**Kick-off: tube adapter for the round-bucket rotor**

Labs that own our bench centrifuge want to spin 15 mL conical tubes in the large round buckets of its swing-out rotor. We need an adapter that holds 14 tubes in each bucket. Plan for 10,000 a year.

**Tubes**
- 15 mL: barrel 16.9 mm, cone 22 mm long, 120 mm tall with cap, 22 g full. Caps are up to 23.5 mm wide and 11 mm high.
- 5 mL: same cone, barrel 16.8 mm, 57 to 60 mm tall, caps up to 22 mm wide.
- Our standard bore for both is 17.2 to 17.5 mm, apart from lead-ins.

**Bucket**
- Round, 102.6 mm bore, 20 mm radius between wall and floor, 150 mm clear under its lid. The exact floor shape and the bore near the mouth have yet to be measured.

**In the spin**
- Rated 4,800 x g, full, run after run.
- Side support over at least 70 mm of a 15 mL tube. Tips stay at least 1 mm off the bucket.
- Empty mass no more than 220 g; centre of mass within 0.1 mm of the adapter's axis.

**In the hand**
- At least 10 mm of every tube, long or short, stands out to be gripped.
- Changing between tube kinds takes no tools and no more than 25 N.
- Users lift the adapter out full, with the caps on. Whatever they lift by must bear a 40 N squeeze.
- Wherever a hand takes hold of it, it comes up whole.

**Cleaning**
- Detergent, 70% ethanol, dilute bleach, and 20 minutes in an autoclave at 121 °C. It must drain.

**Making and cost**
- Factory cost under €8, with tooling spread over three years.
- The maker is a plastics moulding shop. It cannot keep mould steel thinner than about 1 mm in service, and has no labour for assembly beyond a push by hand.

# The design

**What 4,800 x g does to a light tube**

A full tube weighs 0.22 N, so in the spin it presses on its seat with 0.22 × 4,800 = 1,056 N. Fourteen make 14.8 kN. The adapter adds its own weight: at 190 g, 1.88 × 4,800 = 9.0 kN. The bucket floor therefore sees 23.8 kN, over a third of it from the adapter itself, so light material and thin walls are worth having.

The bucket swings out, so the load runs along the tubes. In the hand the forces are small: 5 N to lift the full adapter, and a squeeze that I take as 50 N for margin.

**Fitting fourteen tubes into a 102 mm circle**

Caps of 23.5 mm set the pitch at 24 mm. A hexagonal grid centred on a tube gives only 13 places, and its outer bores come within 1 mm of the outside. I put ten tubes on a circle of 40 mm radius and four in a rhombus inside it, at (±16, 0) and (0, ±17.9).

Spread evenly, the ten would stand 24.7 mm apart. Closed up to 24 mm in two fans of five, they leave two opposite gaps of 27.6 mm between centres, which is room for something to lift by. Every feature off the axis has a twin half a turn away, so the nominal centre of mass is on the axis.

The body is 102 mm across, 0.3 mm clear of the bucket all round. Shallow flutes behind the outer tubes and the open tip holes let air out as it slides in.

**Long tubes and short tubes in one adapter**

A single block tall enough for 15 mL tubes would have its deck at about 88 mm. A 60 mm tube on the same seat ends at 64.5 mm, 23.5 mm down the hole. Loose spacers under short tubes would mean 14 small parts per bucket, all in the load path. So the upper part comes off.

The base ends at 50 mm, and the shortest tube stands 11.5 mm out of it. Above it go 38 mm of removable bore. As one piece, its bores would open by more than 0.6 mm at 0.5 degrees of draft, past the 17.5 mm limit. Two sections of 19 mm each run from 17.2 to 17.5 mm over 17 mm, then flare into a lead-in. The two are alike, so one mould serves both, which the cost target favours. One section alone would support only about 62 mm of the tube.

**Material**

All pieces are polypropylene. It withstands the autoclave, ethanol and dilute bleach, and is light and cheap. Polycarbonate is stronger, but dearer, heavier and less at ease with repeated steam and alkaline detergent. Polypropylene yields near 32 MPa, and I aim to work at a third of that.

**Seats and the way down to the floor**

Each seat is a cone of about 32 degrees included, ending in a 5 mm hole. Its flank has a slope of 6.1/21 = 0.29, so a tube lets go while friction stays below that. The hole drains the seat and breaks suction.

The tip sits 4.5 mm above the floor. The outer tubes stand over the bucket's rounded corner, which has risen 2 mm at their centres, so over 2 mm remains under the middle of the tip. It rises further outward, which leaves about 1 mm at the edge of a blunt tip.

The underside is open ribbing. Each outer cone stands in a ring of 21.4 mm, joined to it by spokes, and ring, boss and spokes follow the 20 mm heel. Ribs 1.4 mm thick at the foot tie the inner places to the rings and to a centre post.

A 2.5 mm relief in the middle keeps the sprue mark off the floor. It also lifts ribs and post clear, so each inner tube stands on its own boss: 1,056 N over 47.5 mm² is 22 MPa. That is under yield but twice my limit. An even share of the adapter's own weight would add 1.88 × 4,800 / 14 = 645 N and make it 36 MPa, past yield; how much of that the deep ribs carry to the rings isn't worked out. For the tube alone, meeting the limit would take a boss wall of about 3.6 mm instead of 2.1 mm, with slower cooling and sink beside the seat. The model still has the slim boss, which must get more bearing area before the base mould is made.

**Lifting past the caps**

Handles on the top section would lift the full load through whatever joins the pieces, and would vanish when the sections come off. The grips therefore belong to the base. They are two blades in the wide gaps, rising through windows in the sections to 133 mm, which is 8.5 mm above the caps.

Each blade is 17 by 18.5 mm at the root and 12 by 7.5 mm at the top. Its sides are hollowed round the neighbouring tubes: 22 mm caps pass at the base deck and 23.5 mm caps higher up. A groove in the outer face, 10 mm wide and 6 mm deep, ends under a lip for the fingertips.

**Keeping the stack together**

Two pegs on each deck register the section above. Loose stacking would fail when someone picks the adapter up by its top section, which then has 4.6 N hanging from it. Screws need tools and labour.

Instead, two rungs cross each grip's groove, one per section. A tongue in the section's wall, about 2 mm thick and 12 mm long to its barb, springs 0.7 mm in under the rung. The bending strain is about 1.5 × 2 × 0.7 / 12² = 1.5%. The barb leads in at 30 degrees and holds at 55, so it goes on easily and still pulls off. I estimate 7 to 20 N to release a section, which has one such catch at each grip.

**Two moulds**

At 10,000 bases and 20,000 sections a year, both are injection moulded.
- **Base:** two slides form the grip grooves. Pocket tips are blunted and the ring coring stops where the steel is down to 1 mm. The post is cored from above.
- **Section:** mould blades reach the barbs through the windows, so it needs no slides. The sides of tongues, slits and drains lean 3 degrees so that the mould halves can shut on each other.

Nothing is bought in.

**Order of assembly**

Mould the pieces, drill right through at the sprues, and let them rest and shrink. Push two sections down over the grips, one after the other. Each clicks past the lip, and the lower one past the upper rung too, before it clicks home on the deck below; either way round fits. Then gauge the bores, spin samples from each lot and match adapters by mass.

**Check against the brief**

- **14 tubes, standard bores:** met; 17.2 to 17.5 mm apart from lead-ins.
- **Bucket and lid:** 102 mm in a 102.6 mm bore and 133 mm under 150 mm, met. The widest caps reach 51.75 mm from the axis, past the 51.3 mm wall line, so the mouth must be wider at cap height. Fingers need that too: the 102.6 mm bore would leave them only 2.8 mm behind the grips. To be measured. If the mouth is no wider, both needs are missed: all the tubes must close up and the grips must leave fingers more room, both to be worked out before either mould is made. The caps touch once the outer tubes have moved in 40 × 0.5 / 24 = 0.8 mm, which leaves 0.4 mm to the wall, so the closer spacing must first be tried with the widest caps.
- **Side support:** met; the tube is guided up to about 81 mm above its tip, or over 72 mm with the lead-ins left out.
- **Tip clearance:** over 2 mm under the middle of an outer tube's tip, but only about 1 mm at the edge of a blunt one. To be tested with the tubes and the measured floor; if less than 1 mm remains, the seats must be raised.
- **Mass:** met, 1.24 + 2 × 0.32 = 1.88 N or about 190 g, against 220 g.
- **Centre of mass:** on the axis by symmetry; the pegs' play can shift it by 0.32 × (0.1 + 0.2) / 1.88 = 0.05 mm of the 0.1 mm allowed; mouldings to be tested.
- **4,800 x g:** not shown; the foot and the grip roots must be strengthened, then tested before release. The inner bosses exceed my stress limit of 32 / 3 = 10.7 MPa at least twofold, the whole foot is estimated at 12 MPa, also over it, and rib edges at the relief may yield locally and bed in. With the sections off, the free-standing grips are estimated at 12 MPa at the root, with small spots in the fillet that may yield. The figures for the foot depend on a floor that matches the heel; a 20 mm corner in a 102.6 mm bore would leave about 0.15 mm under the middle of the outer bosses, so the heel must be cut to the measured floor.
- **Tube standing out:** met, at least 4.5 + 57 − 50 = 11.5 mm against 10 mm.
- **Changing tubes:** no tools; estimated at up to 20 N a section against 25 N, to be tested.
- **Comes up whole:** estimated hold of at least 7 N against 4.6 N while both catches share the load. One catch alone may let go at 3.5 N. In a level lift from one side the weight still hangs midway between the two, 4.6 / 2 = 2.3 N each. Left to hang from the rim, with its weight some 30 mm below and 51 mm in, the adapter tilts by about 60 degrees and leans mostly on one catch, but only 4.6 × cos 60° = 2.3 N then pulls along the grips. To be tested full, from every side.
- **Squeeze:** about 18 MPa estimated along the grip's web at 50 N, with small spots at the root that may yield. At the 40 N asked it is still 18 × 40 / 50 = 14 MPa, over my limit, so a stronger web has to be worked out. To be tested.
- **Cleaning:** the material suits it, and with the sections taken off, bores and pockets drain downward. Stacked, the sections' pockets stand on the deck below and would hold water, so slots in the feet of eight sleeves drain them into the bores. Each slot is 3 mm wide at the foot and 10 mm high, which lets air in above the water; the sockets for the pegs have slots too. The hole in the post and a sprue dimple in each section's deck would drain only when turned over, so the drill that takes off each sprue goes right through. Shape after repeated autoclaving is to be tested.
- **Mould steel:** met, 1 mm at the pocket tips and ring coring. The price is a 4.5 mm thick spot where each outer cone joins its ring, which cools slowly.
- **Cost:** not costed. The pieces, the drilling and both moulds, spread over 3 × 10,000 adapters, must be priced against €8. One section mould used twice, catches without slides, polypropylene and no bought parts serve it.

**Before release**

The tube spacing and grips of the model that follows are still those for a wider mouth. Release waits for a stronger foot and grips, which aren't in the model yet, for the price, for the spin test and the lifting test of the catches, and for any change that the measured mouth and floor call for.

design.py (build123d, millimetres) builds the pieces and their assembly, and ends with product, the parts list, where each made piece names the folder of its shop programs. Its other words: bodies: what moves as one, the first standing still; joints: a tree, each at 0 in the pose drawn; after: joints that move first; holds_by: the pair that keeps a setting, or hand, or load; stops: copies that meet at the end of a range; followers: pushed along until they touch; order: each copy with the way it comes from, and how far; show: about six seconds of the product at work; comes_out: pulls right out; part_of: the larger machine; limbs: a latch, tab or flap that bends as part of its piece; yearly: how many are made in a year; spec: the ratings, loads, sizes and flows of such a product.

FILE: design.py
"""Swing-bucket adapter for 14 conical tubes of 15 mL: a base and two like sections that click onto its grips
and pull off for 5 mL tubes. All are polypropylene mouldings, drawn upright with their feet on z = 0."""
from itertools import combinations
from math import asin, degrees, hypot, radians, sqrt, tan

from build123d import *


DRAFT = 0.5
SLOPE = tan(radians(DRAFT))
SHUT_SLOPE = tan(radians(3))  # of faces along which the mould's halves shut on each other

# Tube places: two fans of five and a rhombus of four
PITCH = 24
CIRCLE_R = 40
STEP = 2 * degrees(asin(PITCH / 2 / CIRCLE_R))
INNER_X = CIRCLE_R - PITCH
INNER_Y = sqrt(PITCH**2 - INNER_X**2)
FANS = [Rot(Z=side + k * STEP) * Pos(X=-CIRCLE_R) for side in (180, 0) for k in range(-2, 3)]
OUTER = [place.position for place in FANS]
INNER = [Vector(INNER_X, 0), Vector(0, INNER_Y), Vector(-INNER_X, 0), Vector(0, -INNER_Y)]

# Bore and seat: tube 15 hole and tube 5 hole, for a barrel of 16.9 and a cone 22 long
BORE_R, BORE_L, LEAD_IN = 17.2 / 2, 17, 0.6  # over this length the draft opens it to 17.5; a funnel leads in
SEAT_Z, SHOULDER_Z = 6, 27
TIP_Z = 4.5  # of a tube that beds on this seat; its cap ends 8.5 under the top of the grips
HOLE_R = 5 / 2

# Outer wall and deck: slide into the rotor's round 750 mL bucket for bottles of 102, whose bore is taken as 102.6
BODY_R, WALL = 102 / 2, 1.5
FLUTE_R, FLUTE_DEPTH = 10, 0.45
FLUTE_AXIS = BODY_R - FLUTE_DEPTH + FLUTE_R
DECK_T, EDGE_R = 2, 0.5
RIB_T = 1.4

# Base: stands on its bosses, rings and spokes
BASE_H = 50
HEEL_R = 20  # beds in the corner of the bucket's floor, which is taken to match it
RELIEF_R, RELIEF_DEPTH, RELIEF_CORNER_R = 28, 2.5, 2  # of ribs and post only: the inner bosses stand on the floor
RING_R, RING_T = 21.4 / 2, 1.7
RIM_R = 0.4  # where the heel runs out steeply across a ring; the edges that bear are left square
RING_DEPTH, CONE_T = 19.2, 1.5  # the coring round an outer cone ends on 1 mm of steel
BOSS_R = 9.3 / 2
TIE_Z, WALL_Z = 4, 16
SPOKE_ANGLE = 120
LONG_RIB_REACH = 35  # an outer place is ribbed to each inner place nearer than this
POCKET_TIP_R = 0.5  # leaves 1 mm of steel in the pockets' tips
POST_R = 6.5 / 2
POST_CORE_R, POST_CORE_TOP_R, POST_CORE_Z = 3 / 2, 4.5 / 2, 7  # cored from above by a tapered pin
GATE_R, GATE_POINT = 4 / 2, 1.2  # of the 118 degree drill that takes off the sprue and goes right through

# Grips: Y-shaped blades in the two wide gaps, hollowed to pass the short tubes' caps of 22 and, higher up, caps of 23.5
HEIGHT = 133
GRIP_H = HEIGHT - BASE_H
GRIP_Y, GRIP_W, GRIP_TOP_W = 48.5, 17, 12  # the outer face
GRIP_DEEP, GRIP_TOP_DEEP, GRIP_KNEE = 18.5, 7.5, 34  # the web keeps its depth up to the knee
HOLLOW_R, HOLLOW_TOP_R, HOLLOW_Y = 12.4, 13.4, 36.2
GRIP_EDGE_R, GRIP_ROOT_R = 0.4, 0.5
GROOVE_W, GROOVE_DEPTH, RUNG_T = 10, 6.3, 2  # a finger groove under a lip, crossed by a rung for each section

# Sections: carry the bores up to two thirds of a 15 mL tube, and sit on two pegs of the deck below
SECTION_H, SECTION_T, SECTION_TIP_R = 19, 1.2, 0.7
WINDOW_PLAY = 0.55
DRAIN_W, DRAIN_H = 3, 10  # slots in the feet of sleeves and sockets, tall enough for air to enter above the water
PEGS = [Vector(17, 18), Vector(-17, -18)]
PEG_R, PEG_H, PEG_PLAY = 4 / 2, 3, 0.1

# Catches: a tongue of the section's wall at each grip, whose barb springs in under a rung
TONGUE_W, TONGUE_FOOT, TONGUE_ROOT, SLIT_W = 7, 0.3, 14, 1.2
TONGUE_ROOT_W = TONGUE_W + 2 * TONGUE_ROOT * SHUT_SLOPE
TONGUE_Y = GRIP_Y + 0.25
BARB_Z, BARB_LAND, BARB_BITE = 2, 0.3, 0.7  # it leads in at 30 degrees
BARB_RISE = 1 / tan(radians(55))  # and holds at 55
RUNG_Z = BARB_Z + BARB_LAND + BARB_BITE * BARB_RISE + 0.1
RUNGS = [RUNG_Z, RUNG_Z + SECTION_H, GRIP_H - RUNG_T]  # the last is the lip


def drafted(size, rise):
    """A radius or half thickness after it has grown by the draft over this rise."""
    return size + rise * SLOPE


def reach(edge, place):
    """How far the middle of an edge lies from a place, in plan."""
    way = edge.center() - place
    return hypot(way.X, way.Y)


def turned(*points):
    """The solid of revolution about z with this (r, z) outline."""
    with BuildPart() as solid:
        with BuildSketch(Plane.XZ):
            Polygon(*points, align=None)
        revolve(axis=Axis.Z)
    return solid.part


def across(width, *points):
    """The prism along x with this (y, z) outline."""
    with BuildPart() as solid:
        with BuildSketch(Plane.YZ):
            Polygon(*points, align=None)
        extrude(amount=width / 2, both=True)
    return solid.part


def column(radius, foot, top):
    """A round post or hole that widens upward from this radius."""
    return turned((0, foot), (radius, foot), (drafted(radius, top - foot), top), (0, top))


def rib(start, end, foot, top, thick=RIB_T, slope=SLOPE):
    """A drafted rib between two points of the plan."""
    way = end - start
    low, high = thick / 2, thick / 2 + (top - foot) * slope
    with BuildPart() as solid:
        with BuildSketch(Plane(start, x_dir=way.rotate(Axis.Z, 90), z_dir=way)):
            Polygon((-low, foot), (low, foot), (high, top), (-high, top), align=None)
        extrude(amount=way.length)
    return solid.part


def ties(places, foot, top):
    """A rib from each place of a round to the next."""
    return [rib(places[k - 1], place, foot, top) for k, place in enumerate(places)]


def shell(foot, top, sleeve_r, tip_r):
    """Outer wall and deck, too thick on the outside, with the outer sleeves blended into the wall."""
    inside, ceiling = BODY_R - WALL, top - DECK_T
    with BuildPart() as cup:
        add(turned((inside, foot), (BODY_R + WALL, foot), (BODY_R + WALL, top), (0, top), (0, ceiling), (drafted(inside, foot - ceiling), ceiling)))
        with Locations(*FANS):
            add(column(sleeve_r, 0, top))
        fillet(cup.edges().filter_by(lambda e: e.geom_type not in (GeomType.LINE, GeomType.CIRCLE)), tip_r)
    return cup.part


def outside(heel, top):
    """The outer form: widest above its round heel, drafted in from there, with a flute behind each outer sleeve."""
    with BuildPart() as form:
        with BuildSketch(Plane.XZ) as outline:
            with BuildLine():
                Polyline((BODY_R, heel), (drafted(BODY_R, heel - top), top), (0, top), (0, 0), (BODY_R - heel, 0))
                RadiusArc((BODY_R - heel, 0), (BODY_R, heel), -heel)
            make_face()
            fillet(outline.vertices().group_by(Axis.Y)[-1].sort_by(Axis.X)[-1], EDGE_R)
        revolve(axis=Axis.Z)
        end = drafted(FLUTE_R, top)
        with Locations(*[p.normalized() * FLUTE_AXIS + (0, 0, heel) for p in OUTER]):
            add(turned((0, -top), (end, -top), (FLUTE_R, 0), (end, top), (0, top)), mode=Mode.SUBTRACT)
    return form.part


def bore(foot, top):
    """A tube's bore with its lead-in."""
    mouth = drafted(BORE_R, BORE_L)
    return turned((0, foot), (BORE_R, foot), (mouth, foot + BORE_L), (mouth + LEAD_IN, top), (0, top))


def seat():
    """A bore of the base with the conical seat under it."""
    return bore(SHOULDER_Z, BASE_H) + turned((0, SEAT_Z), (HOLE_R, SEAT_Z), (BORE_R, SHOULDER_Z), (0, SHOULDER_Z))


def post_coring():
    """The hole down the centre post."""
    return turned((0, POST_CORE_Z), (POST_CORE_R, POST_CORE_Z), (POST_CORE_TOP_R, BASE_H), (0, BASE_H))


def sprue_hole(depth):
    """What the drill takes with the sprue, up from z = 0 until its point is well through this depth."""
    return turned((0, 0), (GATE_R, 0), (GATE_R, depth + GATE_POINT), (0, depth + 2 * GATE_POINT))


def drain(radius):
    """A slot along y through the foot of a sleeve or socket of this outer radius, narrowing upward."""
    end = radius + 0.5
    return rib(Vector(0, -end), Vector(0, end), 0, DRAIN_H, DRAIN_W, -SHUT_SLOPE)


def peg():
    """A peg with a pointed end, standing on z = 0."""
    return turned((0, 0), (PEG_R, 0), (drafted(PEG_R, -PEG_H), PEG_H / 2), (PEG_R / 2, PEG_H), (0, PEG_H))


def blade(play=0):
    """The body of a grip from z = 0 up, or with play the drafted window that passes it."""
    face, web = GRIP_Y + play, GRIP_Y - GRIP_DEEP - play
    face_top = drafted(face, -GRIP_H) if play else face
    with BuildPart() as bar:
        add(across(2 * GRIP_W, (web, 0), (face, 0), (face_top, GRIP_H), (GRIP_Y - GRIP_TOP_DEEP, GRIP_H), (drafted(web, GRIP_KNEE), GRIP_KNEE)))
        with BuildSketch(Plane.XZ):
            low, high = GRIP_W / 2 + play, GRIP_TOP_W / 2 + play
            Polygon((-low, 0), (low, 0), (high, GRIP_H), (-high, GRIP_H), align=None)
        extrude(amount=-BODY_R, mode=Mode.INTERSECT)
        with Locations(*[Pos(side * OUTER[4].X, HOLLOW_Y) * Rot(Z=-90) for side in (1, -1)]):
            add(turned((0, 0), (HOLLOW_R - play, 0), (HOLLOW_TOP_R - play, GRIP_H), (0, GRIP_H)), mode=Mode.SUBTRACT)
    return bar.part


def grip():
    """A grip without its groove, standing on z = 0, with its top and edges rounded."""
    with BuildPart() as tab:
        add(blade())
        fillet(tab.edges().filter_by(lambda e: e.center().Z > 0.1), GRIP_EDGE_R)
    return tab.part


def groove():
    """The V groove in a grip's outer face, less the floor, the two rungs and the lip that cross it."""
    floor, out = GRIP_Y - GROOVE_DEPTH, GRIP_Y + 1
    half, grow = GROOVE_W / 2 * (out - floor) / GROOVE_DEPTH, 2 * drafted(0, GROOVE_DEPTH)
    with BuildPart() as cut:
        with BuildSketch() as vee:
            Polygon((0, floor), (half, out), (-half, out), align=None)
            fillet(vee.vertices().sort_by(Axis.Y)[0], GRIP_ROOT_R)
        extrude(amount=GRIP_H)
        for z in (-RUNG_T, *RUNGS):
            add(across(GRIP_W, (out, z), (out, z + RUNG_T), (floor, z + RUNG_T + grow), (floor, z - grow)), mode=Mode.SUBTRACT)
    return cut.part


def slab(width, top):
    """A slab with leaning sides, from the middle of a grip's groove out through the section's wall."""
    return rib(Vector(0, GRIP_Y - GROOVE_DEPTH / 2), Vector(0, BODY_R + WALL), 0, top, width, SHUT_SLOPE)


def notch():
    """The gap in a section's wall for a tongue and its two slits, narrowing upward."""
    return Pos(Z=TONGUE_ROOT) * Rot(Y=180) * slab(TONGUE_ROOT_W + 2 * SLIT_W, TONGUE_ROOT)


def tongue():
    """A catch's tongue with its barb, too thick on the outside."""
    tip, out, neck = GRIP_Y - BARB_BITE, BODY_R + WALL, BARB_Z + BARB_LAND + (BARB_BITE + TONGUE_Y - GRIP_Y) * BARB_RISE
    barb = (out, TONGUE_FOOT), (TONGUE_Y, TONGUE_FOOT), (tip, BARB_Z), (tip, BARB_Z + BARB_LAND), (TONGUE_Y, neck)
    root = (drafted(TONGUE_Y, SECTION_H - neck), SECTION_H), (out, SECTION_H)
    return slab(TONGUE_W, SECTION_H) & across(2 * TONGUE_W, *barb, *root)


def make_base():
    flare = (BORE_R - HOLE_R) / (SHOULDER_Z - SEAT_Z)
    neck_z = SEAT_Z + (BOSS_R - HOLE_R - CONE_T) / flare
    boss_top = drafted(BOSS_R, neck_z)
    with BuildPart() as base:
        add(shell(WALL_Z, BASE_H, RING_R, POCKET_TIP_R))
        add(ties(OUTER, TIE_Z, BASE_H))

        # Foot rings, cored out round the outer cones and their bosses
        ring = RING_R - RING_T
        with Locations(*FANS):
            add(turned((BOSS_R, 0), (ring, 0), (drafted(ring, -RING_DEPTH), RING_DEPTH),
                       (BOSS_R + (RING_DEPTH - neck_z) * flare, RING_DEPTH), (boss_top, neck_z)), mode=Mode.SUBTRACT)

        # Centre post, with the rhombus and the cross round it
        add(column(POST_R, 0, BASE_H))
        add(ties(INNER, 0, BASE_H) + [rib(INNER[k], INNER[k + 2], 0, BASE_H) for k in (0, 1)])

        # Long ribs, which run on as spokes, and two more spokes in each ring
        ribs = []
        for place in OUTER:
            near = [p for p in INNER if (p - place).length < LONG_RIB_REACH]
            inward = sum(((p - place).normalized() for p in near), Vector()).normalized() * (RING_R - RING_T / 2)
            ribs += [rib(p, place, 0, BASE_H) for p in near]
            ribs += [rib(place, place + inward.rotate(Axis.Z, a), 0, RING_DEPTH) for a in (-SPOKE_ANGLE, SPOKE_ANGLE)]
        add(ribs)

        # Outer form, the relief in the middle of the foot, and the hole drilled at the gate up to the post's coring
        add(outside(HEEL_R, BASE_H), mode=Mode.INTERSECT)
        with BuildSketch(Plane.XZ) as relief:
            Rectangle(RELIEF_R, RELIEF_DEPTH, align=Align.MIN)
            fillet(relief.vertices().sort_by_distance((RELIEF_R, RELIEF_DEPTH))[0], RELIEF_CORNER_R)
        revolve(axis=Axis.Z, mode=Mode.SUBTRACT)
        add(Pos(Z=RELIEF_DEPTH) * sprue_hole(POST_CORE_Z - RELIEF_DEPTH), mode=Mode.SUBTRACT)

        # The rings' rims, rounded on the inside between their outer spokes
        rims = base.edges().filter_by(GeomType.BSPLINE).filter_by_position(Axis.Z, 0, WALL_Z)
        fillet([e for e in rims if reach(e, Vector()) > CIRCLE_R + ring - RING_T and any(reach(e, p) < ring for p in OUTER)], RIM_R)

        # Inner cones, whose bosses reach the floor
        with Locations(*INNER):
            add(turned((0, 0), (BOSS_R, 0), (boss_top, SEAT_Z), (drafted(RING_R, SHOULDER_Z), SHOULDER_Z), (drafted(RING_R, BASE_H), BASE_H), (0, BASE_H)))

        # Coring of the post, and seats with their tip holes
        add(post_coring(), mode=Mode.SUBTRACT)
        with Locations(*OUTER, *INNER):
            add(seat(), mode=Mode.SUBTRACT)
            add(turned((0, 0), (drafted(HOLE_R, SEAT_Z), 0), (HOLE_R, SEAT_Z), (0, SEAT_Z)), mode=Mode.SUBTRACT)

        # Grips with their grooves, and pegs
        with Locations((0, 0, BASE_H)), PolarLocations(0, 2):
            add(grip())
        deck = base.faces().filter_by(Plane.XY).sort_by(SortBy.AREA)[-1]
        fillet([edge for root in deck.inner_wires() if len(root.edges()) > 2 for edge in root.edges()], GRIP_ROOT_R)
        with Locations((0, 0, BASE_H)):
            with PolarLocations(0, 2):
                add(groove(), mode=Mode.SUBTRACT)
            with Locations(*PEGS):
                add(peg())
    return base.part


def make_section():
    sleeve_r, socket_r, ceiling = BORE_R + SECTION_T, PEG_R + PEG_PLAY, SECTION_H - DECK_T
    with BuildPart() as section:
        add(shell(0, SECTION_H, sleeve_r, SECTION_TIP_R))
        with Locations(*INNER):
            add(column(sleeve_r, 0, SECTION_H))
        add([rib(a, b, 0, SECTION_H, SECTION_T) for a, b in combinations(OUTER + INNER, 2) if round((a - b).length) == PITCH])

        # Windows for the grips, and in the wall beside each a tongue between two slits
        with PolarLocations(0, 2):
            add(blade(WINDOW_PLAY), mode=Mode.SUBTRACT)
            add(notch(), mode=Mode.SUBTRACT)
            add(tongue())
        add(outside(EDGE_R, SECTION_H), mode=Mode.INTERSECT)
        with Locations(*OUTER, *INNER):
            add(bore(0, SECTION_H), mode=Mode.SUBTRACT)

        # Sockets under the deck and pegs on it
        with Locations(*PEGS):
            add(turned((socket_r, 0), (socket_r + SECTION_T, 0), (drafted(socket_r + SECTION_T, ceiling), ceiling), (drafted(socket_r, -ceiling), ceiling)))
            add(Pos(Z=SECTION_H) * peg())

        # The hole drilled at the gate
        add(Pos(Z=SECTION_H) * Rot(X=180) * sprue_hole(DECK_T), mode=Mode.SUBTRACT)

        # Drains: the second and fourth sleeves of each fan and the inner four reach every pocket
        with Locations(*FANS[1::5], *FANS[3::5], *INNER):
            add(drain(sleeve_r), mode=Mode.SUBTRACT)
        with Locations(*PEGS):
            add(drain(socket_r + SECTION_T), mode=Mode.SUBTRACT)
    return section.part


AXIS_Z = (BODY_R**2 - FLUTE_R**2 + FLUTE_AXIS**2) / (2 * FLUTE_AXIS)
LYING = Location((0, 0, AXIS_Z), (-90, 0, 2 * STEP - 90))

if __name__ == "__main__":
    section = make_section()
    assembly = Compound(children=[
        LYING * make_base(),  # Base-1
        LYING * Pos(Z=BASE_H) * section,  # Section-1
        LYING * Pos(Z=BASE_H + SECTION_H) * section,  # Section-2
    ])


def at(x, y, z):
    return [round(v, 2) for v in (LYING * Pos(x, y, z)).position]


UP, DOWN = [0, 1, 0], [0, -1, 0]
YELLOW = "#ffb400 plastic"
LOWER_OFF = GRIP_H + 3
UPPER_OFF = LOWER_OFF + SECTION_H + PEG_H
TOP_DECK = BASE_H + 2 * SECTION_H
TUBE_IN = TOP_DECK - TIP_Z
BASE_N, SECTION_N, TUBE_N = 1.24, 0.32, 0.22  # weights; the tube is full
ADAPTER_N = BASE_N + 2 * SECTION_N
RCF, SQUEEZE_N = 4800, 50  # the rotor's rating; a hand that presses the grips together
CLICK_OFF_N, CLICK_ON_N = 13, 6  # both catches of a section
PLACES = OUTER + INNER
ON_GRIP = {"mate": "centrifuge bucket", "grip": "Base-1", "at": at(0, GROOVE_DEPTH - GRIP_Y, HEIGHT - 4), "by": ["weight"]}
ON_TUBE = {"mate": "tube 15", "hold": "Base-1", "at": at(CIRCLE_R, 0, TOP_DECK), "by": ["weight"]}
ON_LOWER = {"joint": "lower", "grip": "Section-1", "hold": "Base-1", "at": at(BODY_R, 0, BASE_H + SECTION_H / 2), "by": ["weight", ["Section-1", "Base-1"]]}
ON_UPPER = {"joint": "upper", "grip": "Section-2", "hold": "Base-1", "at": at(BODY_R, 0, TOP_DECK - SECTION_H / 2), "by": ["weight", ["Section-2", "Base-1"]]}

# The travels at which the lower section's barbs reach the two rungs and the lip; the upper one starts a section higher
LOWER_CLICKS = [z - BARB_Z - BARB_LAND for z in RUNGS]
UPPER_CLICKS = [travel - SECTION_H for travel in LOWER_CLICKS[1:]]


def act(name, start, end, weight, clicks=(), **how):
    """A straight lift against a weight, or a lowering that runs by itself, with a peak at each rung that the barbs pass."""
    force, peak, shift = (weight, CLICK_OFF_N, 0) if end > start else (-weight, CLICK_ON_N, RUNG_T + BARB_LAND)
    curve = [[start, force], [end, force]]
    for travel in clicks:
        curve += [[round(travel + shift + k * BARB_BITE * BARB_RISE, 1), force + more] for k, more in ((-1, 0), (0, peak), (1, 0))]
    return {"act": name, "from": start, "to": end, "curve": sorted(curve, reverse=end < start), "source": "worked", **how}


def tongue_limb(name, copy, foot, side):
    """One of a section's two tongues, which bends outward at the top of its slits."""
    wide, root_y = (TONGUE_ROOT_W + SLIT_W) / 2, side * (TONGUE_Y + BODY_R) / 2
    low, high = sorted((side * (GRIP_Y - 2 * BARB_BITE), side * (BODY_R + WALL)))
    return {"name": name, "of": copy, "box": [[-wide, low, -1], [wide, high, TONGUE_ROOT]],
            "at": at(0, root_y, foot + TONGUE_ROOT), "axis": [round(side * v, 4) for v in (LYING * Plane.XY).x_dir], "range": [0, 4]}


LIMBS = [tongue_limb(f"{level} catch {end}", f"Section-{k + 1}", BASE_H + k * SECTION_H, side)
         for k, level in enumerate(("lower", "upper")) for end, side in (("A", 1), ("B", -1))]

product = {
    "name": "Swing-bucket adapter for 14 conical tubes of 15 mL",
    "yearly": 10000,
    "part_of": "swing-out centrifuge rotor",
    "pieces": {
        "Base": {"folder": "base", "material": "PP", "finish": YELLOW},
        "Section": {"folder": "section", "material": "PP", "finish": YELLOW},
    },
    "bodies": {"base": ["Base-1"], "lower section": ["Section-1"], "upper section": ["Section-2"]},
    "joints": [
        {"name": "upper", "type": "slide", "on": "base", "moves": "upper section", "at": at(0, 0, BASE_H + SECTION_H), "axis": UP,
         "range": [0, UPPER_OFF], "comes_out": True, "holds_by": ["Section-2", "Base-1"]},
        {"name": "lower", "type": "slide", "on": "base", "moves": "lower section", "at": at(0, 0, BASE_H), "axis": UP,
         "range": [0, LOWER_OFF], "comes_out": True, "holds_by": ["Section-1", "Base-1"], "after": {"upper": UPPER_OFF}},
    ],
    "stops": [{"joint": "upper", "at": 0, "between": ["Section-2", "Section-1"]}, {"joint": "lower", "at": 0, "between": ["Section-1", "Base-1"]}],
    "limbs": LIMBS,
    "followers": [{"joint": limb["name"], "between": [limb["name"], "Base-1"], "toward": -1} for limb in LIMBS],
    "order": [{"put": ["Base-1"]}, {"put": ["Section-1"], "from": UP, "travel": LOWER_OFF}, {"put": ["Section-2"], "from": UP, "travel": LOWER_OFF}],
    "show": [{"move": {"upper": UPPER_OFF}, "seconds": 1.5}, {"move": {"lower": LOWER_OFF}, "seconds": 1.5},
             {"move": {"lower": 0}, "seconds": 1.5}, {"move": {"upper": 0}, "seconds": 1.5}],
    "spec": {
        "size": [2 * BODY_R, HEIGHT, 2 * BODY_R], "grams": 190, "rcf": RCF, "rpm": 4700,
        "mates": [["Section-2", "tube 15 hole"], ["Base-1", "tube 15 hole"], ["Base-1", "tube 5 hole"]],
        "wetted": ["Base-1", "Section-1", "Section-2"],  # by spills and cleaning only: the sample stays in its tube
        "meets": ["water", "ethanol", "bleach", "autoclave"], "range_c": [-9, 121],
        # In the spin each place takes its tube and a share of the adapter's own weight down to the bucket's floor.
        # These loads spread round seats and sleeves, and the hand presses both grips
        "loads": [
            *[{"on": copy, "newtons": round(weight * RCF), "way": DOWN, "at": at(p.X + offset, p.Y, z)} for p in PLACES
              for copy, weight, offset, z in (("Base-1", TUBE_N + ADAPTER_N / len(PLACES), (HOLE_R + BORE_R) / 2, (SEAT_Z + SHOULDER_Z) / 2),
                                              ("Section-1", 2 * SECTION_N / len(PLACES), BORE_R + SECTION_T, BASE_H + SECTION_H))],
            {"on": "Base-1", "newtons": SQUEEZE_N, "way": list((LYING * Plane.XY).y_dir), "at": ON_GRIP["at"]},
        ],
        # The forces are those of the upright adapter; a cone that has bedded in during a run can take up to 10 N to free
        "acts": [
            act("lower into bucket", TOP_DECK, 0, ADAPTER_N, **ON_GRIP),
            act("tube into hole", TUBE_IN, 0, TUBE_N, **ON_TUBE),
            act("tube from hole", 0, TUBE_IN, TUBE_N, **ON_TUBE),
            act("lift", 0, TOP_DECK, ADAPTER_N, **ON_GRIP),
            act("take out with 14 full tubes", 0, TOP_DECK, ADAPTER_N + len(PLACES) * TUBE_N, **ON_GRIP),
            act("take off upper section", 0, UPPER_OFF, SECTION_N, UPPER_CLICKS, **ON_UPPER),
            act("take off lower section", 0, LOWER_OFF, SECTION_N, LOWER_CLICKS, **ON_LOWER),
            act("put on lower section", LOWER_OFF, 0, SECTION_N, LOWER_CLICKS, **ON_LOWER),
            act("put on upper section", UPPER_OFF, 0, SECTION_N, UPPER_CLICKS, **ON_UPPER),
        ],
    },
}
